Our university research group measures how dust cuts the output of small solar panels. The panels lie level on the ground at remote sites during the dry season. Students now wipe them by hand, never twice alike. We need a cleaning robot that stays on one panel, wets the glass and wipes it the same way each time when told to by a phone nearby. It must not scratch the glass. The frame may be drilled below the laminate; the glass may not. Hot sun, dust and the robot's own wash water are normal.

We build the robots ourselves. Our workshop turns, mills, saws, welds, bends sheet, prints plastics and assembles electronics. Local firms offer casting, moulding, laser and water-jet cutting, gear cutting, plating and circuit boards.

| Need | Target or limit |
|---|---|
| Number | 50 a year |
| Panel, given | 665 x 430 x 22 mm; glass 1.5 mm below the frame's top |
| Cell field, given | 634 x 367 mm, centred 5.5 mm forward of the panel's middle |
| Cells wiped | aim: all; at least the full 634 mm length and 60% of the area |
| Wiper travel, stop to stop | 220 mm |
| Resistance to overcome | 10 N, with 0.1 kg of water in the wiper |
| One stroke | 10 s at most, also on a nearly empty battery |
| Supply | rechargeable, 11.1 V nominal, 8 W at work |
| Between visits | 20 washes and one week |
| Free room | 250 mm behind the panel, 150 mm at each side, 150 mm above the ground |
| Mass | 6 kg with panel and any water on board |
| Cost | 450 euros each, without the panel |

## Design

**1. What the wiper has to overcome**

The working load is 10 N of drag anywhere along the travel. The bad case is all 10 N at one end of the wiper, where a lump of dirt sticks: 10 N x 317 mm = 3.2 N m of twist. The other case is a jammed wiper with the motor stalled. Below, x runs along the panel, y to the rear, and both count from the panel's middle.

**2. Where the drive can stand**

- *Behind the panel.* This would leave every cell free. A 44 mm deep pad then needs 323 mm of stroke to cover 367 mm, and a straight push rod stands out behind by at least that. Only 250 mm is free.
- *At both ends of the wiper.* Belts along the short sides could also reach everything. They need either a second motor, for which the 8 W leaves little room beside a pump, or a cross shaft with four pulleys and their bearings, which works against the cost aim.
- *On the glass, at the middle of the rear edge.* One motor pushes one rack. At home the rack's tail stands 210 mm behind the panel.

I take the third. Its price is that the rear 117 mm of the cell field stays unwiped and the box covers part of six cells.

**3. Rack, pinion and motor**

A lead screw of 4 mm pitch would have to turn at 330 rpm for 220 mm in 10 s, with its thread in grit and water. A rack needs only a slow gear motor.

The pinion has 25 teeth of module 1.5, so its pitch radius is 18.75 mm.

- Needed: 10 N x 18.75 mm = 0.19 N m. The motor is rated at 0.5 N m, or 27 N at the rack.
- The driver and its protection take about 2 V, which leaves 9.1 V. A 30 rpm motor then moves the wiper at 45 mm/s unloaded and 37 mm/s against 10 N. The 216 mm between limit switches takes 5.8 s, or about 8 s with the pack down to 9 V.
- Stalled at a full 12 V, it gives 1.5 N m, or 80 N. Tooth stress is 80/(12 x 1.5 x 0.34) = 13 MPa; acetal yields above 30 MPa even at 80 °C.
- The tooth load of 85 N acts 11.5 mm below the gearbox nose and bends the 6 mm shaft to 46 MPa. The cross screw sits below the teeth, out of that bending.

Rack and pinion are acetal because it keeps its size in the wet. The rack is 20 x 12 x 385 mm. At full reach 260 mm stands ahead of its channel. Even as a free strut it buckles only at about 220 N.

**4. Keeping a 634 mm wiper square**

The rack's pitch line lies on the panel's centre line, so even drag causes no twist. With all the drag at one end, the rack alone bends by about 3170 x 230/(2800 x 3600) = 0.072 rad, which is 23 mm at the strip's end. So the left end also runs a 3 mm acetal shoe in a 5 mm slot beside the frame. I estimate that this cuts the error to about 6 mm, plus the play in shoe and slide, and loads the guide with 16 N; both are to be tested.

Two 4 mm dowels, 20.6 mm apart, hold the strip to the rack. Each carries 3170/20.6 = 154 N. Two M3 screws clamp the joint.

A ball bearing at each end carries the strip on the frame. The left one runs on a 1.5 mm aluminium track, so it is 13 mm across against 16 mm on the right, and the strip lies level.

**5. Pressing without scratching**

Springs between strip and pad would make the force depend on wear and on the frame's height. The panel lies level, so weight can do it. A loose stainless holder, 634 x 42 x 1.5 mm, weighs 0.31 kg. With the fleece it presses with about 3.4 N, or 4.2 N wet. Two pins tow it, and it can rise 2 mm.

The pad is 638 mm long. Holder and pad are forked round the axles, so the holder can be as long as the strip, and the pad 2 mm longer at each end. The pad's ends lie at x ±319; less 1 mm of play at the pins and 1 mm at the shoe, they still reach the cells' ends at ±317.

At the end switch the pad's front edge lies 10 mm past the front cells, and the holder presses to 9 mm past them. The lagging end of a skewed wiper needs about all of those 9 mm: 6 mm of skew, 2 mm for play and 1 mm for the strip's own bend. A holder only 36 mm wide would press to 6 mm past the cells and miss up to 3 mm at a front corner.

**6. Water stays off the machine**

A wash runs the pump for about 8 s at some 0.8 L/min, or 0.1 L. Twenty washes need 2 L, and 5.2 kg plus 2 kg would break the 6 kg limit. So a small diaphragm pump under the deck draws from a bucket beside the panel.

Fifteen 0.8 mm jets in a clear tube wet the glass ahead of the pad. The feed hose is the only line to the wiper. It hangs in a free loop at the right, then passes under the panel to the pump.

**7. Making fifty a year**

Moulds would not pay back at this number, so most pieces are flat.

- Laser-cut ABS: box, strip, pump saddle and the 2 mm nip guard. The 10 mm side walls take brass inserts in their edges; floor, front and rear are 3 mm.
- Laser-cut acrylic: guide wall, its ends and the tube clips. Laser-cut acetal: the keeper under the channel. Laser-cut fleece: the pad.
- Laser-cut metal: the pad holder and, in 2 mm aluminium, the frame brackets, rack cap and switch plates.
- Milled acetal: rack and channel. The pinion's teeth are hobbed, the rack's are milled.
- Turned: pinion, axles, shoe, lugs, pins, plug and barb.
- Printed in ASA: only the cradle at the rack's tip, which is printed standing on its underside and needs no support.
- Sawn stock: track and spray tube.

Bought: gear motor, pump, 3-cell pack, L298N driver, Bluetooth module, switches, bearings, hoses and fasteners. Two boards of our own carry controller and charger. No wire runs to the wiper. The wires from the box leave under the deck's rear eave and hang in a drip loop.

**8. Assembly and service**

1. Fit grommets and rivet nuts to the frame, then track, spacers and guide wall.
2. Glue the pad to its holder and lay it on the glass.
3. Screw the motor to the deck and the pinion to its shaft; add channel, rack, and keeper with limit switches, then cement the nip guard to the deck's front edge.
4. Add pump, side walls, brackets, boards and battery.
5. With the wires of pump and limit switches on, screw on the tray of floor, front and rear from below.
6. Build the strip and clamp it to the rack.
7. Lower the cleaner, with shoe into slot and pins into holder, and fix two frame screws.
8. Connect hoses and leads, the battery last.

For service, cut the cable ties at both ends of the feed hose, pull the ends off and undo the two frame screws to free the cleaner. Four more screws drop the tray and bare the mechanism.

**9. Check against the brief**

| Target | Verdict |
|---|---|
| Cells wiped | area: met, 250 of 367 mm, or 68%. Full length: to be tested, as full play leaves no margin at the pad's ends, and skew leaves none under the holder at a front corner. In hot sun acetal keeps about 60% of its stiffness, so skew grows to some 8 mm and that corner is missed: the rack must be stiffer. Aim of all cells: missed, and open with the group |
| Travel | met: 220 mm between stops, 216 mm between switches |
| 10 N | even drag: met, 27 N rated. All of it at one end: friction on the slide's shorter wall may add 2 x 3170/63 x 0.2 = 20 N, or 30 N in all, which is over the rating: missed. Ball bearings must guide the rack in place of rubbing walls, on smooth edges clear of its teeth and switch cam; their size and their places between pinion and switches are to be worked out, then tested |
| Stroke in 10 s | met with even drag: about 8 s at 9 V; missed with all of it at one end: the 7 V then left for the motor give 34 mm/s unloaded and 47 N stalled, so 34 x (1 - 30/47) = 12 mm/s would take 18 s, and the controller cuts the motor at 27 N; to be tested again on bearings |
| 8 W | to be tested: motor 0.3 A, pump 0.35 A and logic 0.04 A make 7.7 W; the 0.8 A allowed for would be 8.9 W. Missed with all drag at one end: the motor's 0.45 A at cut-off makes it 9.3 W; to be worked out anew with the bearings |
| 20 washes, one week | with the radio off, to be tested: 2.2 Ah at 6 mA is 15 days. Listening for a phone, missed: its 40 mA at 5 V take 3.0 Ah a week from the pack, so a thriftier radio must be chosen |
| Room | met behind (210 mm) and in height (about 125 mm, over the wires, which leaves 25 mm for the hood); hose loop about 104 mm at the right, to be tested over the stroke |
| Mass | not shown yet: an estimated 5.2 kg, and 0.1 kg of water in the wiper, leave 0.7 kg for hood, stiffer rack, its bearings and stop button, still to be weighed |
| Cost | not costed, which must be done before release; one motor, flat pieces and no moulds serve it |
| No scratches | to be tested with site dust: grit caught in the fleece can scratch, so how often to rinse or change it is to be set |
| Sun and dust | open: ABS turns brittle in sunlight, so box and strip must be ASA or painted; dust in slide and teeth is to be tested |

Weak spots, all still open:

- The box shades cells for good, and the parked strip always covers some. It parks astride two rows, so about a third of each stays lit. The cells are in series, and the box leaves two of them only 22% of their light, which can throttle the output that the group measures. The group must be asked; if it refuses, the box must move off the cells.
- The boards lie open to rain. A wet or overheated lithium pack can catch fire, so a pale, vented hood must cover pack and boards but leave the main switch in reach. Its vents, its fixing and its way round the wires are to be worked out, without screening the radio; the heat under it is to be tested.
- Near full reach the strip may sag onto the holder and add to its force. The sag must be worked out against the 2 mm gap, and the strip stiffened if it closes.
- There is no brake and no emergency stop, only the main switch. A phone can start the wiper with fingers at the pinion, whose teeth stand 1 mm out of the box's front. So a guard hangs before them from the deck's edge, and guard and front wall leave 1 mm round the rack's teeth. A stop button in reach must still cut the motor; its place, clear of the hood, and the way of its wires are to be worked out.

The model below has no bearings for the rack, no hood and no stop button, and all three hold up release, as do the other misses and open points above.

design.py (build123d, millimetres) builds the pieces and their assembly, and ends with product, the parts list, where each made piece names the folder of its shop programs. Its other words: bodies: what moves as one, the first standing still; joins: how the copies of a body hold; joints: a tree, each at 0 in the pose drawn; holds_by: the pair that keeps a setting, or hand, or load; lifts_off: kept on by its weight, or free to be pulled out; stops: copies that meet at the end of a range; couples: gears, screws, belts and cables; followers: pushed along until they touch; cables: drawn only; order: each copy with the way it comes from, and how far; show: about six seconds of the product at work; beside: lies by the product; in_place: wound, tied or threaded where it sits; yearly: how many are made in a year; spec: the ratings, loads, sizes and flows of such a product; drives: what moves each axis; tools: tool points with their payload. Part 1 of 3:

FILE: design.py
"""Solar panel cleaning robot: a gear motor on a fixed box pushes a wet wiper across one framed panel by rack and pinion."""

import math

from build123d import *


# Metric screws
CLEAR_M3, CLEAR_M4 = 3.4, 4.5
SINK_M3 = 6.8  # countersink for ISO 10642
CORE = {2: 1.6, 3: 2.5}  # tap drills
DRILL_POINT = 118
TAP_DEPTH = 9  # M3 in plastics
INSERT_D, INSERT_L, SHORT_INSERT_L, INSERT_DEPTH = 4, 5, 3, 10  # heat-set brass M3, and the blind hole that takes it with its screw's tip

# Solar panel
PANEL_L, PANEL_W, PANEL_H = 665, 430, 22
FRAME_LIP, FRAME_WALL = 8, 1.5
FRAME_FLANGE = 16
CRIMP_D, CRIMP_DEPTH, CRIMP_Z, CRIMP_FROM_END = 3, 0.5, 14, (9, 20)  # marks over the corner keys
GLASS_Z = PANEL_H - FRAME_WALL
LAMINATE_T, LAMINATE_ROOM = 4, 1  # bedded in silicone
CELL_L, CELL_W, CELL_T, CELL_GAP = 157, 39, 0.2, 2
CELL_COLUMNS, CELL_ROWS, CELLS_Y = 4, 9, -5.5
RIBBONS, RIBBON_W = 5, 1.4
FIELD_L = CELL_COLUMNS * (CELL_L + CELL_GAP) - CELL_GAP
FIELD_W = CELL_ROWS * (CELL_W + CELL_GAP) - CELL_GAP
JUNCTION_SIZE, JUNCTION_Y, GLAND_D, GLAND_L, GLAND_Z = (60, 50, 13), 160, 9, 10, 10
OUTLET_Y, OUTLET_Z, OUTLET_D, OUTLET_BORE = -40, 6.5, 6, 4  # for the panel's cable
HOSE_ENTRY_Y, HOSE_EXIT_X, HOSE_HOLE_Z, HOSE_HOLE = -145, 42, 8, 9  # the feed hose passes under the panel, from the right rail to the rear one
GROMMET_LIP = 1.5
FIXING_Z, RIVET_NUT_HOLE = 10, 6  # drilled below the laminate on fitting
RIVET_NUT_L, RIVET_NUT_THREAD, REDUCED_HEAD, FLAT_HEAD = 10, 4.5, (6.9, 0.5), (9, 0.8)  # M4, with the heads' diameter and height

# Edge guide
TRACK_W, TRACK_LEG, TRACK_T = 12, 20, 1.5
TRACK_HOLE = 8  # clears the rivet nut's head
GUIDE_HOLE, GUIDE_WASHER = 5.5, (4.3, 12, 1)  # the wall grows 0.3 in the sun under its ISO 7093 washers
GUIDE_T, GUIDE_TOP = 5, 42
GUIDE_SLOT = 5  # between track and wall; the wiper's shoe runs in it
GUIDE_SPACER = (*GUIDE_WASHER[:2], GUIDE_SLOT)
SKIRT_L, SKIRT_FOOT, SKIRT_ANGLE, SKIRT_R, GUIDE_FIXINGS = 380, 2, 60, 4, (-160, 0, 160)  # the wall's part beside the frame
GUIDE_END_TOP, GUIDE_END_LAP, GUIDE_END_BASE, GUIDE_END_CREST, GUIDE_END_R = 46, 6, 8, 3, 1.5
GUIDE_X, TRACK_Z = -PANEL_L / 2 - TRACK_T, PANEL_H + TRACK_T
LAP_PLAY = 0.3  # between laser-cut pieces

# Rack and pinion; the pitch line lies on the panel's centre line, so the push doesn't skew the wiper
MODULE, TEETH, PRESSURE_ANGLE, BACKLASH = 1.5, 25, 20, 0.25
PITCH_R, TOOTH_PITCH, DEDENDUM = MODULE * TEETH / 2, math.pi * MODULE, 1.25 * MODULE
RACK_L, RACK_W, RACK_T, RACK_Z, RACK_TIP_Y = 385, 20, 12, 36, -125
RACK_BACK = RACK_W - MODULE
RACK_X = RACK_BACK - RACK_W / 2
RACK_LEAD = 1  # chamfer at its corners
GAPS_AHEAD, GAPS_BEHIND = 38, 34  # counted from the pinion
STROKE_OUT, STROKE_HOME = 55, 165  # to the front frame, and back to the box
HUB_D, HUB_BELOW, HUB_ABOVE, HUB_EDGE = 14, 8, 5, 0.5
PINION_BORE, CROSS_HOLE, CROSS_Z = 6.03, 3.2, -4.5
LUG_D, LUG_H, LUG_EDGE = 8, 4, 0.3
LUG_TAP_DEPTH, LUG_DRILL_DEPTH = 7, 9
REBATE_W, REBATE_H, RAMP_ANGLE, RAMP_R, RAMP_OVERRUN = 3, 6.5, 30, 4, 2  # cam for the limit switches

# Drive box; places on it count from the pitch line and from the deck's front edge
BOX_Y = 73
DECK_L, DECK_W, DECK_T, DECK_R, BOX_H = 230, 116, 6, 1, 45
DECK_Z = GLASS_Z + BOX_H
DECK_UNDER = DECK_Z - DECK_T
FOOT_D, FOOT_H, FOOT_INSET = 10, 3, 14
WALL_T, WALL_INSET, SHEET_T = 10, 2, 3  # thick side walls take the screws; floor, front and rear are thin
WALL_L, FLOOR_L = DECK_W - 2 * WALL_INSET, DECK_L - 2 * WALL_INSET
FLOOR_Z = GLASS_Z + FOOT_H
WALL_Z = FLOOR_Z + SHEET_T
WALL_H = DECK_UNDER - WALL_Z
WALL_XS = [RACK_X + side * (FLOOR_L - WALL_T) / 2 for side in (-1, 1)]
WALL_SCREWS_ALONG, FLOOR_SCREWS_ALONG = (68, 96), (28, 84)  # the deck's stay in; the floor's open the box from below
TAB_L, TAB_PITCH, DRAIN_D, DRAIN_PITCH = 30, 140, 5, (160, 80)
FRONT_OPENINGS, OPENING_R = [(-42, 10, 8.5), (3.5, 21, 3)], 1  # left, right and sill; for pinion and rack, whose stop lug passes the lower sill
NIP_GUARD_T, NIP_GUARD_X, NIP_GUARD_FOOT, NIP_GUARD_GAP = 2, (-44, 23), 30, 1  # it fits between the pinion and the wiper at home
WIRE_NOTCH = (40, 54, 24)  # the wires leave the box under the deck's eave, so the deck sheds water
REAR_OPENINGS = [(-4, 21, 3), WIRE_NOTCH, (62, 90, 12)]  # for the rack, the wires and the pump's ports
BRACKET_W, BRACKET_T, BRACKET_R, BRACKET_TOP, BRACKET_DROP = 16, 2, 2, 31, 20
BRACKET_SCREWS_UP, BRACKET_CORNER, BRACKET_SLOT = (12, 24), 2, 7  # the slot lets the feet settle on the glass
BRACKET_REACH = PANEL_W / 2 + FLAT_HEAD[1] - (BOX_Y + WALL_INSET + WALL_L)

# Gear motor
MOTOR_AT = (-PITCH_R, 21)
GEARBOX_D, GEARBOX_L, CAN_D, CAN_L, END_CAP_L = 37, 19, 34, 17, 4
MOTOR_H = GEARBOX_L + CAN_L + END_CAP_L
MOTOR_TAG_X, MOTOR_TAG_H, MOTOR_BOSS_D, MOTOR_BOSS_H = 11, 4, 10, 2.5
NOSE_D, NOSE_L, NOSE_PLAY = 14, 12, 0.1  # centres it in the deck
SHAFT_D, SHAFT_L, SHAFT_FLOAT = 6, 25, 0.1
FACE_SCREW_CIRCLE, FACE_SCREW_DEPTH = 28, 6  # four M3 in the gearbox's face take its torque
MOTOR_VOLTS, MOTOR_RPM, MOTOR_RATED, MOTOR_STALL = 12, 30, 0.5, 1.5  # torques in N m
BATTERY_VOLTS, DRIVER_DROP = 11.1, 2  # the L298N, its fuse and its shunt keep about 2 V

# Rack channel and keeper
SIDE_PLAY, LIFT_PLAY = 0.15, 0.2
CHANNEL_FRONT, CHANNEL_STEP, CHANNEL_REAR = 7, 45, 110
CHANNEL_LEFT, CHANNEL_NECK, CHANNEL_RIGHT, CHANNEL_R, CHANNEL_CORNER = -12, 4, 38, 6, 1
CHANNEL_Z = RACK_Z - LIFT_PLAY
CHANNEL_H, SLOT_H = DECK_UNDER - CHANNEL_Z, RACK_T + 2 * LIFT_PLAY
SLOT_LEFT, SLOT_RIGHT, SLOT_LEAD = -MODULE - SIDE_PLAY, RACK_BACK + SIDE_PLAY, 1
CHANNEL_SCREWS = [(24, 12), (24, 105), (-7, 52), (-7, 103)]
DOWELS, DOWEL_D, DOWEL_L, DOWEL_SEAT, DOWEL_DEPTH = [(12, 27), (12, 85)], 3, 10, 6, 6
DOWEL_RIDGES, DOWEL_SLIP = 0.04, 3.1
KEEPER_T = 3

# Limit switches, sealed subminiature 20 x 10 with a roller lever; they lie on the keeper
SWITCH_L, SWITCH_H, SWITCH_T, SWITCH_BELOW, SWITCH_PITCH, SWITCH_HOLE = 19.8, 10.2, 6.4, 2.9, 9.5, 2.35
LEVER_AT, LEVER_L, LEVER_W, LEVER_SLOPE, LEVER_SWING = (-8.6, 7.6), 16, 3.6, 12.5, 10.5
LEVER_ROLLER, LEVER_RISE, PLUNGER_X, PLUNGER_D = 4.8, 3.4, -2.5, 2
SWITCH_TAGS, SWITCH_TAG_L = (-8, 0.8, 8), 6.4  # common, open, closed
SWITCH_PRESSED, ROLLER_AHEAD = 14.4, 6.9  # the roller's top and axis from the screw holes' middle, when pressed: midway between switching and its stop
SWITCH_X, HOME_SWITCH_Y, END_SWITCH_Y = RACK_BACK + SWITCH_PRESSED, 30, 88
POCKET_L, POCKET_H = 24, 10
SWITCH_SCREWS = [(SWITCH_X, y + side * SWITCH_PITCH / 2) for y in (HOME_SWITCH_Y, END_SWITCH_Y) for side in (-1, 1)]
SWITCH_SLOT, SWITCH_ADJUST = 2.5, 1.2  # switching points scatter by 0.8 each way, so each switch is slid until it clicks, and 0.4 further
SWITCH_PLATE_SIZE, SWITCH_PLATE_R, SWITCH_WASHER = (16, 6, 2), 1, (2.2, 5, 0.3)

# Places along the rack, from its tip
BOX_ON_RACK = BOX_Y - RACK_TIP_Y
RACK_GAPS = [BOX_ON_RACK + MOTOR_AT[1] + k * TOOTH_PITCH for k in range(-GAPS_AHEAD, GAPS_BEHIND + 1)]
LUGS = [(RACK_X, BOX_ON_RACK + CHANNEL_FRONT - STROKE_HOME - LUG_D / 2), (RACK_X, BOX_ON_RACK + CHANNEL_REAR + STROKE_OUT + LUG_D / 2)]
REBATE_FROM = BOX_ON_RACK + HOME_SWITCH_Y + ROLLER_AHEAD - STROKE_HOME + RAMP_OVERRUN
REBATE_TO = BOX_ON_RACK + END_SWITCH_Y - ROLLER_AHEAD + STROKE_OUT - RAMP_OVERRUN
RAMP_L = REBATE_W / math.tan(math.radians(RAMP_ANGLE))

# Wiper; places on it count from the middle of the strip's rear edge
BEARING_625, BEARING_695 = (8.5, 16, 5), (7.6, 13, 4)  # inner ring, outside, width; the left one runs on the track, 1.5 higher
STRIP_L, STRIP_W, STRIP_T, STRIP_Y, STRIP_R = 634, 55, 3, -95, 1
STRIP_Z = PANEL_H + BEARING_625[1] / 2  # the rollers carry it
STRIP_TOP = STRIP_Z + STRIP_T
PAD_OVERRUN = 2  # under the strip the pad runs past each end of the cell field by its side play
PAD_L, PAD_W, PAD_T, PAD_SETBACK = FIELD_L + 2 * PAD_OVERRUN, 44, 6, 4
PAD_Y = PAD_SETBACK - STRIP_W
HOLDER_L, HOLDER_W, HOLDER_T, HOLDER_R = FIELD_L, 42, 1.5, 2  # a loose steel back, whose weight presses the pad evenly with 3.4 N, or 4.2 N wet
HOLDER_Z = GLASS_Z + PAD_T
PAD_FLOAT = STRIP_Z - HOLDER_Z - HOLDER_T  # the pad may rise by this, and sinks by 3 as it wears
PIN_X, PIN_Y, PIN_D, PIN_L, PIN_SPIGOT, PIN_LEAD = 200, -29, 8, 6, 5, 0.5  # two pins tow it; with the strip lifted, it slides out by hand
PIN_SLOT, PAD_HOLE, CEMENT_PLAY = (10, 8.5), 11, 0.1  # the slots let the strip grow in the sun
JOINT_W, JOINT_L, JOINT_H, JOINT_R = 30, 34, 17, 2.5
SOCKET_DEPTH, SOCKET_PLAY, SOCKET_LEAD = STRIP_Y - RACK_TIP_Y, 0.5, 0.5
CAP_T, CAP_R = 2, 1  # lies on the rack, between the bracket's cheeks, so that the screws clamp a solid stack
JOINT_HOLE_X, JOINT_HOLE_YS = 5, (-6, -24)  # screws on one diagonal, dowels on the other
JOINT_DOWEL_D, JOINT_DOWEL_L, JOINT_DOWEL_SEAT, JOINT_DOWEL_SLIP = 4, 14, 8, 4.03  # they hold the strip square within 0.1 degrees
TUBE_D, TUBE_BORE, TUBE_L, TUBE_FROM, TUBE_Y = 8, 6, 640, -308, -53
TUBE_Z = STRIP_TOP + TUBE_D / 2
JETS, JET_PITCH, JET_D, JET_DIP = 15, 42, 0.8, 40
CLIPS, CLIP_PITCH, CLIP_D, CLIP_BORE, CLIP_T, CLIP_NOTCH = 6, 120, 14, 8.3, 3, 12
SPIGOT_D, SPIGOT_L, SPIGOT_LEAD, PLUG_HEAD = 5.9, 8, 0.5, 2
HOSE_D, HOSE_BORE = 6, 4
HOSE_STRAIGHT, HOSE_R, HOSE_RISE = 11, 70, 18  # the feed hose leaves the barb straight, and rises by so many degrees into its loop
BARB_BORE, BARB_COLLAR, BARB_NECK, BARB_D, BARB_L, BARB_TIP, BARB_LAND = 2.8, 2, 5, 4.8, 4, 3.8, 0.5  # for 4 mm hose
TIE_W, TIE_T, TIE_HEAD, TIE_BORE, TIE_FROM_ROOT = 2.5, 1, (5, 4.7, 3.6), 5.9, 2.5  # a cable tie clamps each hose behind its barb
AXLE_Y, AXLE_D, AXLE_FLAT, AXLE_NECK_D, AXLE_NECK_FROM = -31, 8, 25, 7, 3
AXLE_SCREWS = (-19, -8)
AXLE_NOTCH = 11  # pad and holder are forked round each axle and float past it; both prongs wipe
BEARING_BORE, SEAT_FROM, SEAT_L, AXLE_EDGE = 5, 9, 4.9, 0.3  # for sealed stainless 625 and 695 bearings, clamped by a screw in the axle's tip
SEAT_D = BEARING_BORE - 0.02  # the outer rings turn, so the inner ones slip on
AXLE_END, ROLLER_END = SEAT_FROM + SEAT_L, SEAT_FROM + BEARING_625[2]
TIP_TAP_DEPTH, TIP_DRILL_DEPTH, TIP_WASHER = 7, 9, (3.2, 7, 0.5)
SHIM_T = BEARING_625[2] - BEARING_695[2]
SHOE_D, SHOE_T, SHOE_EDGE, SHOE_SINK = 22, 3, 0.8, 0.5  # with 1 of play each way it steers the strip's end; its screw lies below its face
SHOE_L = (GUIDE_SLOT + SHOE_T) / 2 - GUIDE_X - STRIP_L / 2 - ROLLER_END

# Pump under the deck
PUMP_X, PUMP_Y = 76, 83
PUMP_HEAD_D, PUMP_HEAD_L, PUMP_CAN_D, PUMP_CAN_L = 27, 27, 24, 31
PUMP_PORT_X, PUMP_PORT_L, PUMP_TAG_X, PUMP_TAG_L = 7, 10, 8, 4
PUMP_PAD_SIZE, PUMP_PAD_SQUEEZED = (14, 24, 3), 2
PUMP_DROP = PUMP_PAD_SQUEEZED + PUMP_HEAD_D / 2
SADDLE_Y, SADDLE_W, SADDLE_H, SADDLE_T, SADDLE_R, SADDLE_SCREW_X, SADDLE_PLAY = 92, 47, 32, 10, 8, 18.5, 0.4
STRAINER_AT, STRAINER_D, STRAINER_L, STRAINER_SLOT = (94, 233), 16, 24, 0.6  # slots finer than the jets
COIL_AT, COIL_R, COIL_PITCH, COIL_TURNS = (88, 298), 20, 6.2, 4.5  # 1.1 m of suction hose, coiled clear of the rack's way

# Electrics on the deck
STANDOFF_H, STANDOFF_AF, STANDOFF_DEPTH, STANDOFF_STUD, STANDOFF_UNDERCUT = 6, 5.5, 4.5, 5, 0.75  # the stud ends inside the deck, clear of channel and wall below
BOARD_T, BOARD_HOLE, BOARD_R = 1.6, 3.2, 2
BOARD_Z = DECK_Z + STANDOFF_H
BOARD_TOP = BOARD_Z + BOARD_T
CONTROLLER_OUTLINE = [(1, 7), (23, 7), (23, 101), (-40, 101), (-40, 43), (1, 43)]  # its wide part lies behind the motor
CONTROLLER_HOLES = [(12, 11), (-36, 47), (-36, 97), (18, 97)]
CONTROLLER_SOCKETS = {"supply": (17, 87, 2), "radio": (-31, 61, 4), "driver": (11, 68, 5), "box": (-16, 52, 6)}  # x, y, ways; each lead has a size of its own
POWER_OUTLINE = [(99, 60), (123, 60), (123, 114), (99, 114)]  # behind the battery
POWER_HOLES = [(103, 64), (119, 110)]
POWER_SOCKETS = {"battery": (115, 65, 3), "output": (104, 72, 2)}
MAIN_SWITCH_AT, MAIN_SWITCH_SIZE, MAIN_SWITCH_PITCH, MAIN_SWITCH_HOLE = (111, 79.5), (12.7, 6.9, 8), 4.7, 1.6
MAIN_LEVER_SIZE, MAIN_LEVER_TRAVEL = (4, 3, 5), 4
XH_PITCH, XH_ENDS, XH_W, XH_H, XH_WALL, XH_FLOOR, XH_MATED, XH_PIN, XH_HOLE = 2.5, 4.9, 5.75, 7, 0.8, 2, 9.8, 0.64, 1  # JST XH
PLUG_GRIP = 0.03  # of each plug in its socket or on its pins
DRIVER_AT, DRIVER_L, DRIVER_HOLE_PITCH = (76, 83), 43, 37
SINK_SIZE, SINK_Y, SINK_FINS = (23, 16, 21), -13.5, 6
TERMINAL_PITCH, TERMINAL_W, TERMINAL_H, TERMINAL_ENTRY = 5, 7.5, 10, 3.5
OUTPUT_TERMINAL_AT, SUPPLY_TERMINAL_AT, HEADER_AT = (-17.5, 4), (7.7, 17.5), (-7.6, 19)
HEADER_PINS, HEADER_PITCH, JUMPER_L = 6, 2.54, 14
DRIVER_KEY, RADIO_KEY = 4, 0  # an unused pin of each header, IN4 and STATE, is clipped, and its place in the plug is blanked
RADIO_AT, RADIO_SIZE = (-72, 39), (16, 38, 3)
BATTERY_AT, BATTERY_L, SLEEVE_T, BATTERY_CELL_D, BATTERY_CELL_L, BATTERY_CELLS = (55, 29), 68, 0.4, 18.4, 65, 3  # 18650 cells
PROTECTION_T, NICKEL_T = 2.2, 0.2
TAPE_T, TAPE_R, BATTERY_TAPE_SIZE, RADIO_TAPE_SIZE = 1, 1, (60, 40), (14, 32)

# Hole patterns of the box
WALL_SCREWS = [(x, WALL_INSET + y) for x in WALL_XS for y in WALL_SCREWS_ALONG]
FLOOR_SCREWS = [(x, WALL_INSET + y) for x in WALL_XS for y in FLOOR_SCREWS_ALONG]
FACE_SCREWS = [tuple(place.position)[:2] for place in PolarLocations(FACE_SCREW_CIRCLE / 2, 4, 45)]
MOTOR_SCREWS = [(MOTOR_AT[0] + x, MOTOR_AT[1] + y) for x, y in FACE_SCREWS]
SADDLE_SCREWS = [(PUMP_X + side * SADDLE_SCREW_X, SADDLE_Y) for side in (-1, 1)]
DRIVER_HOLES = [(DRIVER_AT[0] + i * DRIVER_HOLE_PITCH / 2, DRIVER_AT[1] + j * DRIVER_HOLE_PITCH / 2) for i in (-1, 1) for j in (-1, 1)]
DECK_SCREWS = WALL_SCREWS + CHANNEL_SCREWS + SADDLE_SCREWS
STANDOFFS = CONTROLLER_HOLES + POWER_HOLES + DRIVER_HOLES
SIDE_WALL_HOLES = [  # each mouth, and the way it faces
    *[((x, WALL_H, WALL_T / 2), (0, 1, 0)) for x in WALL_SCREWS_ALONG],
    *[((x, 0, WALL_T / 2), (0, -1, 0)) for x in FLOOR_SCREWS_ALONG],
    *[((WALL_L, y - SHEET_T, WALL_T / 2), (1, 0, 0)) for y in BRACKET_SCREWS_UP],
]

# Hole patterns of the wiper
JOINT_SCREWS = [(RACK_X + side * JOINT_HOLE_X, y) for side, y in zip((1, -1), JOINT_HOLE_YS)]
JOINT_DOWELS = [(RACK_X + side * JOINT_HOLE_X, y) for side, y in zip((-1, 1), JOINT_HOLE_YS)]
RACK_HOLES, RACK_DOWELS = ([(x, y + SOCKET_DEPTH) for x, y in places] for places in (JOINT_SCREWS, JOINT_DOWELS))
PINS = [(side * PIN_X, PIN_Y) for side in (-1, 1)]
PAD_HOLES = [(x, y - PAD_Y) for x, y in PINS]
STRIP_AXLE_SCREWS = [(side * (STRIP_L / 2 + x), AXLE_Y) for side in (-1, 1) for x in AXLE_SCREWS]
CLIP_XS = [(k - (CLIPS - 1) / 2) * CLIP_PITCH for k in range(CLIPS)]
JET_XS = [(k - (JETS - 1) / 2) * JET_PITCH - TUBE_FROM for k in range(JETS)]
JET_WAY = (0, -math.cos(math.radians(JET_DIP)), -math.sin(math.radians(JET_DIP)))

UP = (Align.CENTER, Align.CENTER, Align.MIN)
DOWN = (Align.CENTER, Align.CENTER, Align.MAX)


def point_length(d):
    return d / 2 / math.tan(math.radians(DRILL_POINT / 2))


def blind_hole(d, depth, thread=0, thread_depth=0):
    """A drilled hole down from z = 0, tapped if a thread is given."""
    mouth = [(thread / 2, 0), (thread / 2, -thread_depth), (d / 2, -thread_depth)] if thread else [(d / 2, 0)]
    with BuildPart(mode=Mode.PRIVATE) as hole:
        with BuildSketch(Plane.XZ):
            Polygon((0, 0), (0, -depth - point_length(d)), (d / 2, -depth), *mouth[::-1], align=None)
        revolve(axis=Axis.Z)
    return hole.part


INSERT_HOLE = blind_hole(INSERT_D, INSERT_DEPTH)
LUG_HOLE = blind_hole(CORE[3], LUG_DRILL_DEPTH, 3, LUG_TAP_DEPTH)
TIP_HOLE = blind_hole(CORE[3], TIP_DRILL_DEPTH, 3, TIP_TAP_DEPTH)
DOWEL_HOLE = blind_hole(DOWEL_D, DOWEL_DEPTH)
JOINT_DOWEL_HOLE = blind_hole(JOINT_DOWEL_D, JOINT_DOWEL_SEAT)


def facing(at, way):
    """A place whose z axis points that way."""
    return Location(Plane(origin=at, z_dir=way))


# ---- Drive box


def make_deck():
    with BuildPart() as deck:
        with BuildSketch():
            with Locations((RACK_X, DECK_W / 2)):
                RectangleRounded(DECK_L, DECK_W, DECK_R)
            with Locations(MOTOR_AT):
                Circle(NOSE_D / 2 + NOSE_PLAY, mode=Mode.SUBTRACT)
        extrude(amount=DECK_T)
        with Locations(*[facing((x, y, 0), (0, 0, -1)) for x, y in MOTOR_SCREWS]):
            CounterSinkHole(CLEAR_M3 / 2, SINK_M3 / 2, counter_sink_angle=90)
        with Locations(Plane.XY.offset(DECK_T)):
            with Locations(*DECK_SCREWS):
                CounterSinkHole(CLEAR_M3 / 2, SINK_M3 / 2, counter_sink_angle=90)
            with Locations(*STANDOFFS):
                Hole(3 / 2)
            with Locations(*DOWELS):
                Hole(DOWEL_SLIP / 2)
    return deck.part


def make_box_floor():
    """With the front and rear walls it makes a tray, which comes off downward and bares the whole mechanism."""
    with BuildPart() as floor:
        with BuildSketch():
            with Locations((RACK_X, DECK_W / 2)):
                Rectangle(FLOOR_L, WALL_L)
                with GridLocations(TAB_PITCH, WALL_L, 2, 2):
                    Rectangle(TAB_L + LAP_PLAY, 2 * SHEET_T, mode=Mode.SUBTRACT)
                with GridLocations(*DRAIN_PITCH, 2, 2):
                    Circle(DRAIN_D / 2, mode=Mode.SUBTRACT)
        extrude(amount=SHEET_T)
        with Locations(*[facing((x, y, 0), (0, 0, -1)) for x, y in FLOOR_SCREWS]):
            CounterSinkHole(CLEAR_M3 / 2, SINK_M3 / 2, counter_sink_angle=90)
    return floor.part


def make_side_wall():
    """Its front end backs the front wall."""
    with BuildPart() as wall:
        with BuildSketch():
            with Locations((WALL_L, 0)):
                Rectangle(WALL_L - SHEET_T - LAP_PLAY, WALL_H, align=(Align.MAX, Align.MIN))
        extrude(amount=WALL_T)
        with Locations(*[facing(at, way) for at, way in SIDE_WALL_HOLES]):
            add(INSERT_HOLE, mode=Mode.SUBTRACT)
    return wall.part


def long_wall(length, openings):
    """Front or rear of the tray; its openings are open at the top, so it slips over rack, wires and hoses."""
    with BuildPart() as wall:
        with BuildSketch():
            with Locations((RACK_X, 0)):
                Rectangle(length, WALL_H - LAP_PLAY, align=(Align.CENTER, Align.MIN))
                with GridLocations(TAB_PITCH, 0, 2, 1):
                    Rectangle(TAB_L, 2 * SHEET_T)
            for left, right, sill in openings:
                with Locations((left, sill)):
                    RectangleRounded(right - left, 2 * WALL_H, OPENING_R, align=Align.MIN, mode=Mode.SUBTRACT)
        extrude(amount=SHEET_T)
    return wall.part


def make_front_wall():
    return long_wall(FLOOR_L, FRONT_OPENINGS)


def make_rear_wall():
    return long_wall(FLOOR_L - 2 * (WALL_T + LAP_PLAY), REAR_OPENINGS)


def make_nip_guard():
    """Keeps fingers off the pinion; it is open below the rack, which can still drop out."""
    (left, right), side, over = NIP_GUARD_X, -MODULE - NIP_GUARD_GAP, RACK_Z + RACK_T + NIP_GUARD_GAP
    with BuildPart() as guard:
        with BuildSketch() as outline:
            Polygon((left, NIP_GUARD_FOOT), (side, NIP_GUARD_FOOT), (side, over), (right, over), (right, DECK_Z), (left, DECK_Z), align=None)
            fillet(outline.vertices(), DECK_R)
        extrude(amount=NIP_GUARD_T)
    return guard.part


def make_frame_bracket():
    """A Z from the side wall's rear edge over the panel's frame and down its outer face."""
    t, reach = BRACKET_T, BRACKET_REACH
    with BuildPart() as bracket:
        with BuildSketch(Plane.YZ) as section:
            Polygon((0, 0), (reach, 0), (reach, -BRACKET_DROP), (reach + t, -BRACKET_DROP), (reach + t, t), (t, t), (t, BRACKET_TOP), (0, BRACKET_TOP), align=None)
            for corner, radius in (((t, t), BRACKET_R), ((reach, 0), BRACKET_R), ((0, 0), BRACKET_R + t), ((reach + t, t), BRACKET_R + t)):
                fillet(section.vertices().sort_by_distance(corner)[0], radius)
        extrude(amount=BRACKET_W / 2, both=True)
        ends = bracket.edges().filter_by(Axis.Y).group_by(Axis.Z)
        fillet(ends[0] + ends[-1], BRACKET_CORNER)
        with Locations(*[facing((0, 0, z), (0, 1, 0)) for z in BRACKET_SCREWS_UP]):
            Hole(CLEAR_M3 / 2)
        with BuildSketch(Plane.XZ.offset(-reach)):
            with Locations((0, FIXING_Z - FLOOR_Z)):
                SlotOverall(BRACKET_SLOT, CLEAR_M4, rotation=90)
        extrude(amount=-t, mode=Mode.SUBTRACT)
    return bracket.part


def channel_outline():
    """Plan of channel and keeper: narrow beside the pinion, wide behind it."""
    with BuildSketch(mode=Mode.PRIVATE) as plan:
        Polygon((CHANNEL_NECK, CHANNEL_FRONT), (CHANNEL_RIGHT, CHANNEL_FRONT), (CHANNEL_RIGHT, CHANNEL_REAR), (CHANNEL_LEFT, CHANNEL_REAR),
                (CHANNEL_LEFT, CHANNEL_STEP), (CHANNEL_NECK, CHANNEL_STEP), align=None)
        corners = plan.vertices().sort_by_distance((CHANNEL_NECK, CHANNEL_STEP))
        fillet(corners[1:], CHANNEL_CORNER)
        fillet(plan.vertices().sort_by_distance((CHANNEL_NECK, CHANNEL_STEP))[0], CHANNEL_R)
    return plan.sketch


def slot_wall(x, start, side):
    """One wall of the rack's slot, front to rear, with a lead-in at each end."""
    flare = x + side * SLOT_LEAD
    return [(flare, start), (x, start + SLOT_LEAD), (x, CHANNEL_REAR - SLOT_LEAD), (flare, CHANNEL_REAR)]


def make_rack_channel():
    with BuildPart() as channel:
        extrude(channel_outline(), amount=CHANNEL_H)
        with BuildSketch():
            Polygon(*slot_wall(SLOT_RIGHT, CHANNEL_FRONT, 1), *slot_wall(SLOT_LEFT, CHANNEL_STEP, -1)[::-1], (SLOT_LEFT - SLOT_LEAD, CHANNEL_FRONT), align=None)
        extrude(amount=SLOT_H, mode=Mode.SUBTRACT)
        with BuildSketch():
            with Locations((RACK_X, HOME_SWITCH_Y), (RACK_X, END_SWITCH_Y)):
                Rectangle(CHANNEL_RIGHT, POCKET_L, align=(Align.MIN, Align.CENTER))
        extrude(amount=POCKET_H, mode=Mode.SUBTRACT)
        with Locations(*[facing((x, y, 0), (0, 0, -1)) for x, y in CHANNEL_SCREWS], *[(x, y, CHANNEL_H) for x, y in CHANNEL_SCREWS]):
            CounterBoreHole(CORE[3] / 2, 3 / 2, TAP_DEPTH, CHANNEL_H / 2 + 1)  # tapped from both ends
        with Locations(*[(x, y, CHANNEL_H) for x, y in DOWELS]):
            add(DOWEL_HOLE, mode=Mode.SUBTRACT)
    return channel.part


def make_keeper():
    with BuildPart() as keeper:
        with BuildSketch():
            add(channel_outline())
            with Locations(*SWITCH_SCREWS):
                SlotCenterToCenter(2 * SWITCH_ADJUST, SWITCH_SLOT, mode=Mode.SUBTRACT)
        extrude(amount=KEEPER_T)
        with Locations(*CHANNEL_SCREWS):
            Hole(CLEAR_M3 / 2)
    return keeper.part


def make_switch_plate():
    """The nut for both screws of a limit switch."""
    length, width, thickness = SWITCH_PLATE_SIZE
    with BuildPart() as plate:
        with BuildSketch():
            RectangleRounded(length, width, SWITCH_PLATE_R)
        extrude(amount=thickness)
        with GridLocations(SWITCH_PITCH, 0, 2, 1):
            Hole(2 / 2)
    return plate.part


def make_pinion():
    base, root, tip = PITCH_R * math.cos(math.radians(PRESSURE_ANGLE)), PITCH_R - DEDENDUM, PITCH_R + MODULE

    def involute(r):
        roll = math.acos(base / r)
        return math.tan(roll) - roll

    half = (TOOTH_PITCH / 2 - BACKLASH) / (2 * PITCH_R) + involute(PITCH_R)
    flank = [(r * math.cos(half - involute(r)), r * math.sin(half - involute(r))) for r in (base + (tip - base) * k / 5 for k in range(6))]
    foot = ((root - 0.2) * math.cos(half), (root - 0.2) * math.sin(half))
    with BuildSketch() as tooth:
        with BuildLine():
            Line(foot, flank[0])
            Spline(*flank)
            mirror(about=Plane.XZ)
            ThreePointArc(flank[-1], (tip, 0), (flank[-1][0], -flank[-1][1]))
            Line(foot, (foot[0], -foot[1]))
        make_face()
    with BuildPart() as pinion:
        with Locations((0, 0, -HUB_BELOW)):
            Cylinder(HUB_D / 2, HUB_BELOW + RACK_T + HUB_ABOVE, align=UP)
            Hole(PINION_BORE / 2)
        chamfer(pinion.edges().filter_by(GeomType.CIRCLE), HUB_EDGE)
        with BuildSketch():
            Circle(root)
            with PolarLocations(0, TEETH):
                add(tooth.sketch)
            Circle(PINION_BORE / 2, mode=Mode.SUBTRACT)
        extrude(amount=RACK_T)
        with Locations(facing((0, 0, CROSS_Z), (1, 0, 0))):
            Hole(CROSS_HOLE / 2)
    return pinion.part


def make_pump_saddle():
    with BuildPart() as saddle:
        with BuildSketch() as outline:
            Rectangle(SADDLE_W, SADDLE_H, align=(Align.CENTER, Align.MAX))
            fillet(outline.vertices().group_by(Axis.Y)[0], SADDLE_R)
            SlotOverall(2 * PUMP_DROP + PUMP_HEAD_D, PUMP_HEAD_D + SADDLE_PLAY, rotation=90, mode=Mode.SUBTRACT)
        extrude(amount=SADDLE_T)
        with Locations(*[facing((side * SADDLE_SCREW_X, 0, SADDLE_T / 2), (0, 1, 0)) for side in (-1, 1)]):
            add(INSERT_HOLE, mode=Mode.SUBTRACT)
    return saddle.part


def foam_pad(length, width, thickness):
    with BuildPart() as pad:
        with BuildSketch():
            RectangleRounded(length, width, TAPE_R)
        extrude(amount=thickness)
    return pad.part


def make_pump_pad():
    return foam_pad(*PUMP_PAD_SIZE)


def make_battery_tape():
    return foam_pad(*BATTERY_TAPE_SIZE, TAPE_T)


def make_radio_tape():
    return foam_pad(*RADIO_TAPE_SIZE, TAPE_T)


def socket_pins(x, y, ways):
    return [(x + (k - (ways - 1) / 2) * XH_PITCH, y) for k in range(ways)]


def bare_board(outline, holes, sockets, switch_pins=()):
    with BuildPart() as board:
        with BuildSketch() as plan:
            Polygon(*outline, align=None)
            fillet(plan.vertices(), BOARD_R)
        extrude(amount=BOARD_T)
        with Locations(*holes):
            Hole(BOARD_HOLE / 2)
        with Locations(*[pin for socket in sockets.values() for pin in socket_pins(*socket)]):
            Hole(XH_HOLE / 2)
        if switch_pins:
            with Locations(*switch_pins):
                Hole(MAIN_SWITCH_HOLE / 2)
    return board.part


def make_controller_board():
    return bare_board(CONTROLLER_OUTLINE, CONTROLLER_HOLES, CONTROLLER_SOCKETS)


def make_power_board():
    x, y = MAIN_SWITCH_AT
    return bare_board(POWER_OUTLINE, POWER_HOLES, POWER_SOCKETS, [(x + k * MAIN_SWITCH_PITCH, y) for k in (-1, 0, 1)])


# ---- Wiper


def make_rack():
    slope = math.tan(math.radians(PRESSURE_ANGLE))
    mouth, floor = TOOTH_PITCH / 4 + 2 * MODULE * slope, TOOTH_PITCH / 4 - DEDENDUM * slope
    with BuildPart() as rack:
        with BuildSketch() as plan:
            with Locations((RACK_X, RACK_L / 2)):
                Rectangle(RACK_W, RACK_L)
            chamfer(plan.vertices(), RACK_LEAD)
            with Locations(*[(0, y) for y in RACK_GAPS]):
                Polygon((-2 * MODULE, -mouth), (DEDENDUM, -floor), (DEDENDUM, floor), (-2 * MODULE, mouth), align=None, mode=Mode.SUBTRACT)
        extrude(amount=RACK_T)
        with BuildSketch() as rebate:
            Polygon((RACK_BACK, REBATE_FROM), (RACK_BACK, REBATE_TO), (RACK_BACK - REBATE_W, REBATE_TO - RAMP_L), (RACK_BACK - REBATE_W, REBATE_FROM + RAMP_L), align=None)
            fillet(rebate.vertices().group_by(Axis.X)[0], RAMP_R)
        extrude(amount=REBATE_H, mode=Mode.SUBTRACT)
        with Locations(*RACK_HOLES):
            Hole(CLEAR_M3 / 2)
        with Locations(*[facing((x, y, 0), (0, 0, -1)) for x, y in LUGS]):
            add(LUG_HOLE, mode=Mode.SUBTRACT)
        with Locations(*[facing((x, y, 0), (0, 0, -1)) for x, y in RACK_DOWELS]):
            add(JOINT_DOWEL_HOLE, mode=Mode.SUBTRACT)
    return rack.part


def make_stop_lug():
    with BuildPart() as lug:
        Cylinder(LUG_D / 2, LUG_H, align=UP)
        chamfer(lug.edges().group_by(Axis.Z)[-1], LUG_EDGE)
        Hole(CLEAR_M3 / 2)
    return lug.part


def make_rack_bracket():
    """A cradle for the rack's tip, closed in front; it is cemented on the strip, flush with its rear edge."""
    floor, cheek = RACK_Z - STRIP_TOP, (RACK_W + SOCKET_PLAY) / 2
    with BuildPart() as bracket:
        Box(JOINT_W, JOINT_L, JOINT_H, align=(Align.CENTER, Align.MAX, Align.MIN))
        fillet(bracket.edges().filter_by(lambda edge: edge.center().Y < 0 < edge.center().Z), JOINT_R)
        with BuildSketch(Plane.XZ):
            Polygon((0, floor), (cheek, floor), (cheek, JOINT_H - SOCKET_LEAD), (cheek + SOCKET_LEAD, JOINT_H), (0, JOINT_H), align=None)
            mirror(about=Plane.YZ)
        extrude(amount=SOCKET_DEPTH + SOCKET_PLAY, mode=Mode.SUBTRACT)
        with Locations(*[(x - RACK_X, y) for x, y in JOINT_SCREWS]):
            Hole(INSERT_D / 2)
        with Locations(*[(x - RACK_X, y) for x, y in JOINT_DOWELS]):
            Hole(JOINT_DOWEL_SLIP / 2)
    return bracket.part


def make_rack_cap():
    with BuildPart() as cap:
        with BuildSketch():
            with Locations((RACK_X, 0)):
                RectangleRounded(RACK_W, SOCKET_DEPTH, CAP_R, align=(Align.CENTER, Align.MAX))
        extrude(amount=CAP_T)
        with Locations(*JOINT_SCREWS):
            Hole(CLEAR_M3 / 2)
    return cap.part


def make_strip():
    with BuildPart() as strip:
        with BuildSketch():
            RectangleRounded(STRIP_L, STRIP_W, STRIP_R, align=(Align.CENTER, Align.MAX))
            with Locations(*[(x, -STRIP_W) for x in CLIP_XS]):
                Rectangle(CLIP_T + LAP_PLAY, 2 * CLIP_NOTCH, mode=Mode.SUBTRACT)
        extrude(amount=STRIP_T)
        with Locations(*[(x, y, STRIP_T) for x, y in STRIP_AXLE_SCREWS]):
            CounterSinkHole(CLEAR_M3 / 2, SINK_M3 / 2, counter_sink_angle=90)
        with Locations(*JOINT_SCREWS):
            Hole(CLEAR_M3 / 2)
        with Locations(*JOINT_DOWELS):
            Hole(JOINT_DOWEL_SLIP / 2)
        with Locations(*PINS):
            Hole(PIN_SPIGOT / 2)
    return strip.part


def make_pad():
    with BuildPart() as pad:
        with BuildSketch():
            Rectangle(PAD_L, PAD_W, align=(Align.CENTER, Align.MIN))
            with Locations((0, AXLE_Y - PAD_Y)):
                with GridLocations(STRIP_L, 0, 2, 1):
                    SlotCenterToCenter(2 * AXLE_FLAT, AXLE_NOTCH, mode=Mode.SUBTRACT)
            with Locations(*PAD_HOLES):
                Circle(PAD_HOLE / 2, mode=Mode.SUBTRACT)
        extrude(amount=PAD_T)
    return pad.part


def make_pad_holder():
    """It presses the pad nearly to its front edge, so that a skewed wiper still reaches the front cells."""
    with BuildPart() as holder:
        with BuildSketch() as plan:
            Rectangle(HOLDER_L, HOLDER_W)
            with Locations((0, AXLE_Y - PIN_Y)):
                with GridLocations(STRIP_L, 0, 2, 1):
                    SlotCenterToCenter(2 * AXLE_FLAT, AXLE_NOTCH, mode=Mode.SUBTRACT)
            ends = plan.vertices().group_by(Axis.X)
            fillet(ends[0] + ends[-1], HOLDER_R)
            with GridLocations(2 * PIN_X, 0, 2, 1):
                SlotOverall(*PIN_SLOT, mode=Mode.SUBTRACT)
        extrude(amount=HOLDER_T)
    return holder.part


def make_pad_pin():
    """Its shoulder meets the strip's underside at z = 0."""
    with BuildPart() as peg:
        Cylinder(PIN_D / 2, PIN_L, align=DOWN)
        Cylinder((PIN_SPIGOT - CEMENT_PLAY) / 2, STRIP_T, align=UP)
        ends = peg.edges().filter_by(GeomType.CIRCLE).group_by(Axis.Z)
        chamfer(ends[0] + ends[-1], PIN_LEAD)
    return peg.part


def make_axle():
    """Along z, from the shoulder that meets the strip's end; the flat faces +y."""
    with BuildPart() as axle:
        with BuildSketch(Plane.XZ) as half:
            Polygon((0, -AXLE_FLAT), (AXLE_D / 2, -AXLE_FLAT), (AXLE_D / 2, AXLE_NECK_FROM), (AXLE_NECK_D / 2, AXLE_NECK_FROM + (AXLE_D - AXLE_NECK_D) / 2),
                    (AXLE_NECK_D / 2, SEAT_FROM), (SEAT_D / 2, SEAT_FROM), (SEAT_D / 2, AXLE_END), (0, AXLE_END), align=None)
            chamfer(half.vertices().sort_by_distance((SEAT_D / 2, AXLE_END))[0], AXLE_EDGE)
        revolve(axis=Axis.Z)
        Box(AXLE_D, AXLE_D, AXLE_FLAT, align=(Align.CENTER, Align.MIN, Align.MAX), mode=Mode.SUBTRACT)
        with Locations(*[facing((0, 0, z), (0, 1, 0)) for z in AXLE_SCREWS]):
            Hole(3 / 2)
        with Locations((0, 0, AXLE_END)):
            add(TIP_HOLE, mode=Mode.SUBTRACT)
    return axle.part


def make_guide_shoe():
    """A disc whose hub clamps the left roller's inner ring."""
    with BuildPart() as shoe:
        with Locations((0, 0, SHOE_L)):
            Cylinder(SHOE_D / 2, SHOE_T, align=DOWN)
        chamfer(shoe.edges().filter_by(GeomType.CIRCLE), SHOE_EDGE)
        Cylinder(AXLE_NECK_D / 2, SHOE_L, align=UP)
        with Locations((0, 0, SHOE_L)):
            CounterSinkHole(CLEAR_M3 / 2, SINK_M3 / 2 + SHOE_SINK, counter_sink_angle=90)
    return shoe.part


def make_spray_tube():
    with BuildPart() as tube:
        with BuildSketch(Plane.YZ):
            Circle(TUBE_D / 2)
            Circle(TUBE_BORE / 2, mode=Mode.SUBTRACT)
        extrude(amount=TUBE_L)
        with Locations(*[facing((x, 0, 0), JET_WAY) for x in JET_XS]):
            Cylinder(JET_D / 2, TUBE_D, align=UP, mode=Mode.SUBTRACT)
    return tube.part


def make_tube_clip():
    """An eye for the tube, with a foot that fills a notch in the strip."""
    with BuildPart() as clip:
        with BuildSketch():
            Circle(CLIP_D / 2)
            with Locations((0, STRIP_Z - TUBE_Z)):
                Rectangle(CLIP_NOTCH - STRIP_W - TUBE_Y, STRIP_T, align=Align.MIN)
            Circle(CLIP_BORE / 2, mode=Mode.SUBTRACT)
        extrude(amount=CLIP_T)
    return clip.part


def make_tube_plug():
    with BuildPart() as plug:
        Cylinder(TUBE_D / 2, PLUG_HEAD, align=DOWN)
        Cylinder(SPIGOT_D / 2, SPIGOT_L, align=UP)
        chamfer(plug.edges().group_by(Axis.Z)[-1], SPIGOT_LEAD)
    return plug.part


def make_hose_barb():
    crest = -BARB_COLLAR - BARB_NECK
    with BuildPart() as barb:
        with BuildSketch(Plane.XZ):
            Polygon((0, crest - BARB_L), (BARB_TIP / 2, crest - BARB_L), (BARB_D / 2, crest - BARB_LAND), (BARB_D / 2, crest), (HOSE_BORE / 2, crest), (HOSE_BORE / 2, -BARB_COLLAR),
                    (TUBE_D / 2, -BARB_COLLAR), (TUBE_D / 2, 0), (SPIGOT_D / 2, 0), (SPIGOT_D / 2, SPIGOT_L), (0, SPIGOT_L), align=None)
        revolve(axis=Axis.Z)
        chamfer(barb.edges().group_by(Axis.Z)[-1], SPIGOT_LEAD)
        Hole(BARB_BORE / 2)
    return barb.part


def make_feed_hose():
    """The hose's end, which rides with the wiper; along z, curving toward +y."""
    with BuildPart() as hose:
        with BuildLine(Plane.YZ):
            Line((0, 0), (0, HOSE_STRAIGHT))
            JernArc((0, HOSE_STRAIGHT), (0, 1), HOSE_R, -HOSE_RISE)
        with BuildSketch():
            Circle(HOSE_D / 2)
            Circle(HOSE_BORE / 2, mode=Mode.SUBTRACT)
        sweep()
    return hose.part


# ---- Edge guide


def make_track():
    """Aluminium angle along y: the roller runs on its short leg, on top of the panel's frame."""
    with BuildPart() as track:
        with BuildSketch(Plane.XZ):
            Rectangle(TRACK_W, TRACK_T, align=(Align.MIN, Align.MAX))
            Rectangle(TRACK_T, TRACK_LEG, align=(Align.MIN, Align.MAX))
        extrude(amount=PANEL_W / 2, both=True)
        with Locations(*[facing((0, y, FIXING_Z - TRACK_Z), (-1, 0, 0)) for y in GUIDE_FIXINGS]):
            Hole(TRACK_HOLE / 2)
    return track.part


def make_guide_wall():
    with BuildPart() as wall:
        with BuildSketch() as outline:
            with Locations((0, PANEL_H)):
                Rectangle(PANEL_W, GUIDE_TOP - PANEL_H, align=(Align.CENTER, Align.MIN))
                Trapezoid(SKIRT_L, PANEL_H - SKIRT_FOOT, SKIRT_ANGLE, rotation=180, align=(Align.CENTER, Align.MIN))
            fillet(outline.vertices().filter_by_position(Axis.X, -SKIRT_L / 2 - 1, SKIRT_L / 2 + 1), SKIRT_R)
            with Locations((-PANEL_W / 2, GUIDE_TOP), (PANEL_W / 2, GUIDE_TOP)):
                Rectangle(2 * GUIDE_T, 2 * GUIDE_END_LAP, mode=Mode.SUBTRACT)
        extrude(amount=GUIDE_T)
        with Locations(*[(y, FIXING_Z) for y in GUIDE_FIXINGS]):
            Hole(GUIDE_HOLE / 2)
    return wall.part


def make_guide_end():
    """Closes the track and the slot, and laps over the wall's corner."""
    lap, top, outside = GUIDE_TOP - GUIDE_END_LAP - TRACK_Z, GUIDE_END_TOP - TRACK_Z, -GUIDE_SLOT - GUIDE_T
    with BuildPart() as end:
        with BuildSketch() as outline:
            Polygon((-GUIDE_SLOT, 0), (GUIDE_END_BASE, 0), (GUIDE_END_CREST, top), (-GUIDE_END_CREST, top),
                    (outside, lap + GUIDE_END_LAP), (outside, lap), (-GUIDE_SLOT, lap), align=None)
            fillet(outline.vertices().group_by(Axis.Y)[-1], GUIDE_END_R)
        extrude(amount=GUIDE_T)
    return end.part

# ---- Bought: the framed panel


def frame_rail(length, holes=()):
    """A mitred rail along x, its outer face on y = 0; holes are (x, z, diameter)."""
    ledge = GLASS_Z - LAMINATE_T
    with BuildPart() as rail:
        with BuildSketch(Plane.YZ) as section:
            Rectangle(FRAME_WALL, PANEL_H, align=Align.MIN)
            Rectangle(FRAME_FLANGE, FRAME_WALL, align=Align.MIN)
            with Locations((0, ledge - FRAME_WALL)):
                Rectangle(FRAME_LIP, FRAME_WALL, align=Align.MIN)
            with Locations((0, GLASS_Z)):
                Rectangle(FRAME_LIP, PANEL_H - GLASS_Z, align=Align.MIN)
            fillet(section.vertices().group_by(Axis.Y)[-1], 0.6)
        extrude(amount=length / 2, both=True)
        with BuildSketch():
            Trapezoid(length, FRAME_FLANGE + 1, 45, align=(Align.CENTER, Align.MIN))
        extrude(amount=PANEL_H, mode=Mode.INTERSECT)
        with Locations(*[facing((side * (length / 2 - x), 0, CRIMP_Z), (0, -1, 0)) for side in (-1, 1) for x in CRIMP_FROM_END]):
            Cone(CRIMP_D / 4, CRIMP_D / 2, CRIMP_DEPTH, align=DOWN, mode=Mode.SUBTRACT)
        for x, z, d in holes:
            with Locations(facing((x, 0, z), (0, -1, 0))):
                Hole(d / 2)
    return rail.part


def make_front_rail():
    return frame_rail(PANEL_L)


def make_rear_rail():
    return frame_rail(PANEL_L, [(-HOSE_EXIT_X, HOSE_HOLE_Z, HOSE_HOLE), *[(-x, FIXING_Z, RIVET_NUT_HOLE) for x in WALL_XS]])


def make_left_rail():
    return frame_rail(PANEL_W, [(-y, FIXING_Z, RIVET_NUT_HOLE) for y in GUIDE_FIXINGS])


def make_right_rail():
    return frame_rail(PANEL_W, [(OUTLET_Y, OUTLET_Z, OUTLET_D), (HOSE_ENTRY_Y, HOSE_HOLE_Z, HOSE_HOLE)])


def make_laminate():
    with BuildPart() as laminate:
        Box(PANEL_L - 2 * (FRAME_WALL + LAMINATE_ROOM), PANEL_W - 2 * (FRAME_WALL + LAMINATE_ROOM), LAMINATE_T, align=DOWN)
        with Locations((0, CELLS_Y)):
            Box(FIELD_L, FIELD_W, CELL_T, align=DOWN, mode=Mode.SUBTRACT)  # the cells lie at the glass's face
    return laminate.part


def make_cell():
    with BuildPart() as cell:
        Box(CELL_L, CELL_W, CELL_T, align=DOWN)
        with GridLocations(CELL_L / RIBBONS, 0, RIBBONS, 1):
            Box(RIBBON_W, CELL_W, CELL_T, align=DOWN, mode=Mode.SUBTRACT)
    return cell.part


def make_cells():
    cell = make_cell()
    with BuildPart() as cells:
        with GridLocations(CELL_L + CELL_GAP, CELL_W + CELL_GAP, CELL_COLUMNS, CELL_ROWS):
            add(cell)
    return cells.part


def make_ribbons():
    with BuildPart() as ribbons:
        with GridLocations(CELL_L + CELL_GAP, 0, CELL_COLUMNS, 1):
            with GridLocations(CELL_L / RIBBONS, 0, RIBBONS, 1):
                Box(RIBBON_W, FIELD_W, CELL_T, align=DOWN)
    return ribbons.part


def make_junction_box():
    with BuildPart() as box:
        Box(*JUNCTION_SIZE, align=DOWN)
        fillet(box.edges().filter_by(Axis.Z), 3)
        with Locations(facing((0, -JUNCTION_SIZE[1] / 2, GLAND_Z - GLASS_Z + LAMINATE_T), (0, -1, 0))):
            Cylinder(GLAND_D / 2, GLAND_L, align=UP)
    return box.part


# ---- Bought: gear motor, pump and switches


def make_gearbox():
    """Its face seats on z = 0 and its nose points down; the gears inside are the unit's own."""
    with BuildPart() as gearbox:
        Cylinder(GEARBOX_D / 2, GEARBOX_L, align=UP)
        fillet(gearbox.edges().group_by(Axis.Z)[-1], 1)
        with Locations((0, 0, GEARBOX_L)):
            Cylinder(CAN_D / 2, CAN_L, align=UP)
        Cylinder(NOSE_D / 2, NOSE_L, align=DOWN)
        chamfer(gearbox.edges().group_by(Axis.Z)[0], 0.6)
        with Locations(*FACE_SCREWS):
            Cylinder(3 / 2, FACE_SCREW_DEPTH, align=UP, mode=Mode.SUBTRACT)
        Cylinder(SHAFT_D / 2 + 0.03, NOSE_L, align=DOWN, mode=Mode.SUBTRACT)
    return gearbox.part


def make_motor_end_cap():
    with BuildPart() as cap:
        Cylinder(CAN_D / 2, END_CAP_L, align=DOWN)
        fillet(cap.edges().group_by(Axis.Z)[-1], 1.5)
        Cylinder(MOTOR_BOSS_D / 2, MOTOR_BOSS_H, align=UP)
        with PolarLocations(MOTOR_TAG_X, 4, 45):
            Cylinder(1.5, 1.5, align=DOWN, mode=Mode.SUBTRACT)  # vents
        with PolarLocations(MOTOR_TAG_X, 2):
            Box(0.5, 3, MOTOR_TAG_H, align=UP)
    return cap.part


def make_motor_shaft():
    with BuildPart() as shaft:
        Cylinder(SHAFT_D / 2, NOSE_L + SHAFT_L - SHAFT_FLOAT, align=DOWN)
        chamfer(shaft.edges().group_by(Axis.Z)[0], 0.5)
        with Locations(facing((0, 0, RACK_Z + CROSS_Z - DECK_Z + SHAFT_FLOAT), (1, 0, 0))):
            Hole(3 / 2)
    return shaft.part


def make_suppressor():
    """A ceramic capacitor whose leads reach the motor's two tags."""
    with BuildPart() as capacitor:
        with Locations(facing((0, 0, 0), (1, 0, 0))):
            Cylinder(1.2, 5)
            fillet(capacitor.edges().filter_by(GeomType.CIRCLE), 0.8)
            Cylinder(0.25, 2 * MOTOR_TAG_X - 0.5)
    return capacitor.part


def make_pump_head():
    with BuildPart() as head:
        Cylinder(PUMP_HEAD_D / 2, PUMP_HEAD_L, align=UP)
        fillet(head.edges().group_by(Axis.Z)[-1], 1)
        with Locations((-PUMP_PORT_X, 0, PUMP_HEAD_L), (PUMP_PORT_X, 0, PUMP_HEAD_L)):
            Cylinder(HOSE_BORE / 2, PUMP_PORT_L, align=UP)
            with Locations((0, 0, PUMP_PORT_L)):
                Cone(BARB_D / 2, BARB_TIP / 2, BARB_L, align=DOWN)
                Cylinder(BARB_BORE / 2, 2 * PUMP_PORT_L, align=DOWN, mode=Mode.SUBTRACT)
        with Locations((0, 0, PUMP_HEAD_L - PUMP_PORT_L)):
            Cylinder(PUMP_HEAD_D / 2 - 3, 5, mode=Mode.SUBTRACT)  # valve chamber
    return head.part


def make_pump_motor():
    with BuildPart() as motor:
        Cylinder(PUMP_CAN_D / 2, PUMP_CAN_L, align=DOWN)
        fillet(motor.edges().group_by(Axis.Z)[0], 1)
        with Locations((-PUMP_TAG_X, 0, -PUMP_CAN_L), (PUMP_TAG_X, 0, -PUMP_CAN_L)):
            Box(0.5, 2, PUMP_TAG_L, align=DOWN)
    return motor.part


def make_strainer():
    """The foot valve inside is the unit's own."""
    with BuildPart() as strainer:
        Cylinder(STRAINER_D / 2, STRAINER_L, align=DOWN)
        with Locations((0, 0, -STRAINER_L / 2)):
            Cylinder(STRAINER_D / 2 - 1.5, STRAINER_L - 4, mode=Mode.SUBTRACT)
            with PolarLocations(STRAINER_D / 2, 12):
                Box(4, STRAINER_SLOT, STRAINER_L - 8, mode=Mode.SUBTRACT)
        Cylinder(HOSE_BORE / 2, PUMP_PORT_L, align=UP)
        with Locations((0, 0, PUMP_PORT_L)):
            Cone(BARB_D / 2, BARB_TIP / 2, BARB_L, align=DOWN)
            Cylinder(BARB_BORE / 2, 2 * PUMP_PORT_L, align=DOWN, mode=Mode.SUBTRACT)
    return strainer.part


def make_limit_switch():
    top = SWITCH_H - SWITCH_BELOW
    with BuildPart() as case:
        with Locations((0, top - SWITCH_H / 2)):
            Box(SWITCH_L, SWITCH_H, SWITCH_T, align=UP)
        chamfer(case.edges().filter_by(Axis.Z), 0.4)
        with GridLocations(SWITCH_PITCH, 0, 2, 1):
            Hole(SWITCH_HOLE / 2)
        with Locations((PLUNGER_X, top - 1.4, SWITCH_T / 2)):
            Box(PLUNGER_D + 0.9, 2.8, PLUNGER_D + 0.1, mode=Mode.SUBTRACT)  # the plunger's guide
        with Locations((*LEVER_AT, SWITCH_T / 2)):
            Cylinder(0.65, LEVER_W + 0.2, mode=Mode.SUBTRACT)  # groove for the lever's hinge
        with BuildSketch(Plane.XY.offset(SWITCH_T - 1.2)):
            with Locations((0, top - SWITCH_H / 2)):
                Rectangle(SWITCH_L, SWITCH_H)
                Rectangle(SWITCH_L - 0.4, SWITCH_H - 0.4, mode=Mode.SUBTRACT)
        extrude(amount=0.15, mode=Mode.SUBTRACT)  # joint of case and cover
    return case.part


def make_limit_lever():
    under = (PLUNGER_X - LEVER_AT[0]) * math.tan(math.radians(LEVER_SLOPE)) + LEVER_AT[1] - 0.1
    foot = SWITCH_H - SWITCH_BELOW - 1
    with BuildPart() as lever:
        with Locations(Location((*LEVER_AT, SWITCH_T / 2), (0, 0, LEVER_SLOPE))):
            Cylinder(0.6, LEVER_W)
            with Locations((LEVER_L / 2, 0)):
                Box(LEVER_L, 0.3, LEVER_W)
            with Locations(*[(LEVER_L, LEVER_RISE / 2 + 0.3, side * (LEVER_W / 2 - 0.15)) for side in (-1, 1)]):
                Box(2, LEVER_RISE + 0.9, 0.3)
            with Locations((LEVER_L, LEVER_RISE)):
                Cylinder(LEVER_ROLLER / 2, LEVER_W - 0.6)
                Cylinder(0.6, LEVER_W + 0.4)
        with Locations(facing((PLUNGER_X, foot, SWITCH_T / 2), (0, 1, 0))):
            Cylinder(PLUNGER_D / 2, under - foot, align=UP)
    return lever.part


def make_limit_terminals():
    with BuildPart() as tags:
        with Locations(*[(x, -SWITCH_BELOW - SWITCH_TAG_L / 2, SWITCH_T / 2) for x in SWITCH_TAGS]):
            Box(0.5, SWITCH_TAG_L, 3.2)
        with Locations(facing((0, 2.2 - SWITCH_BELOW - SWITCH_TAG_L, SWITCH_T / 2), (1, 0, 0))):
            Hole(0.8)
    return tags.part


def make_main_switch():
    with BuildPart() as body:
        Box(*MAIN_SWITCH_SIZE, align=UP)
        with Locations((0, 0, MAIN_SWITCH_SIZE[2])):
            Box(MAIN_LEVER_SIZE[0] + MAIN_LEVER_TRAVEL + 0.2, MAIN_LEVER_SIZE[1] + 0.2, 2, mode=Mode.SUBTRACT)
        with GridLocations(MAIN_SWITCH_PITCH, 0, 3, 1):
            Box(1.2, 0.4, 3.2, align=DOWN)
    return body.part


def make_main_lever():
    with BuildPart() as lever:
        Box(*MAIN_LEVER_SIZE, align=UP)
    return lever.part


# ---- Bought: modules, battery and connectors


def header_pin(k):
    return (k - (HEADER_PINS - 1) / 2) * HEADER_PITCH, 0


def header_pins(key):
    return [header_pin(k) for k in range(HEADER_PINS) if k != key]
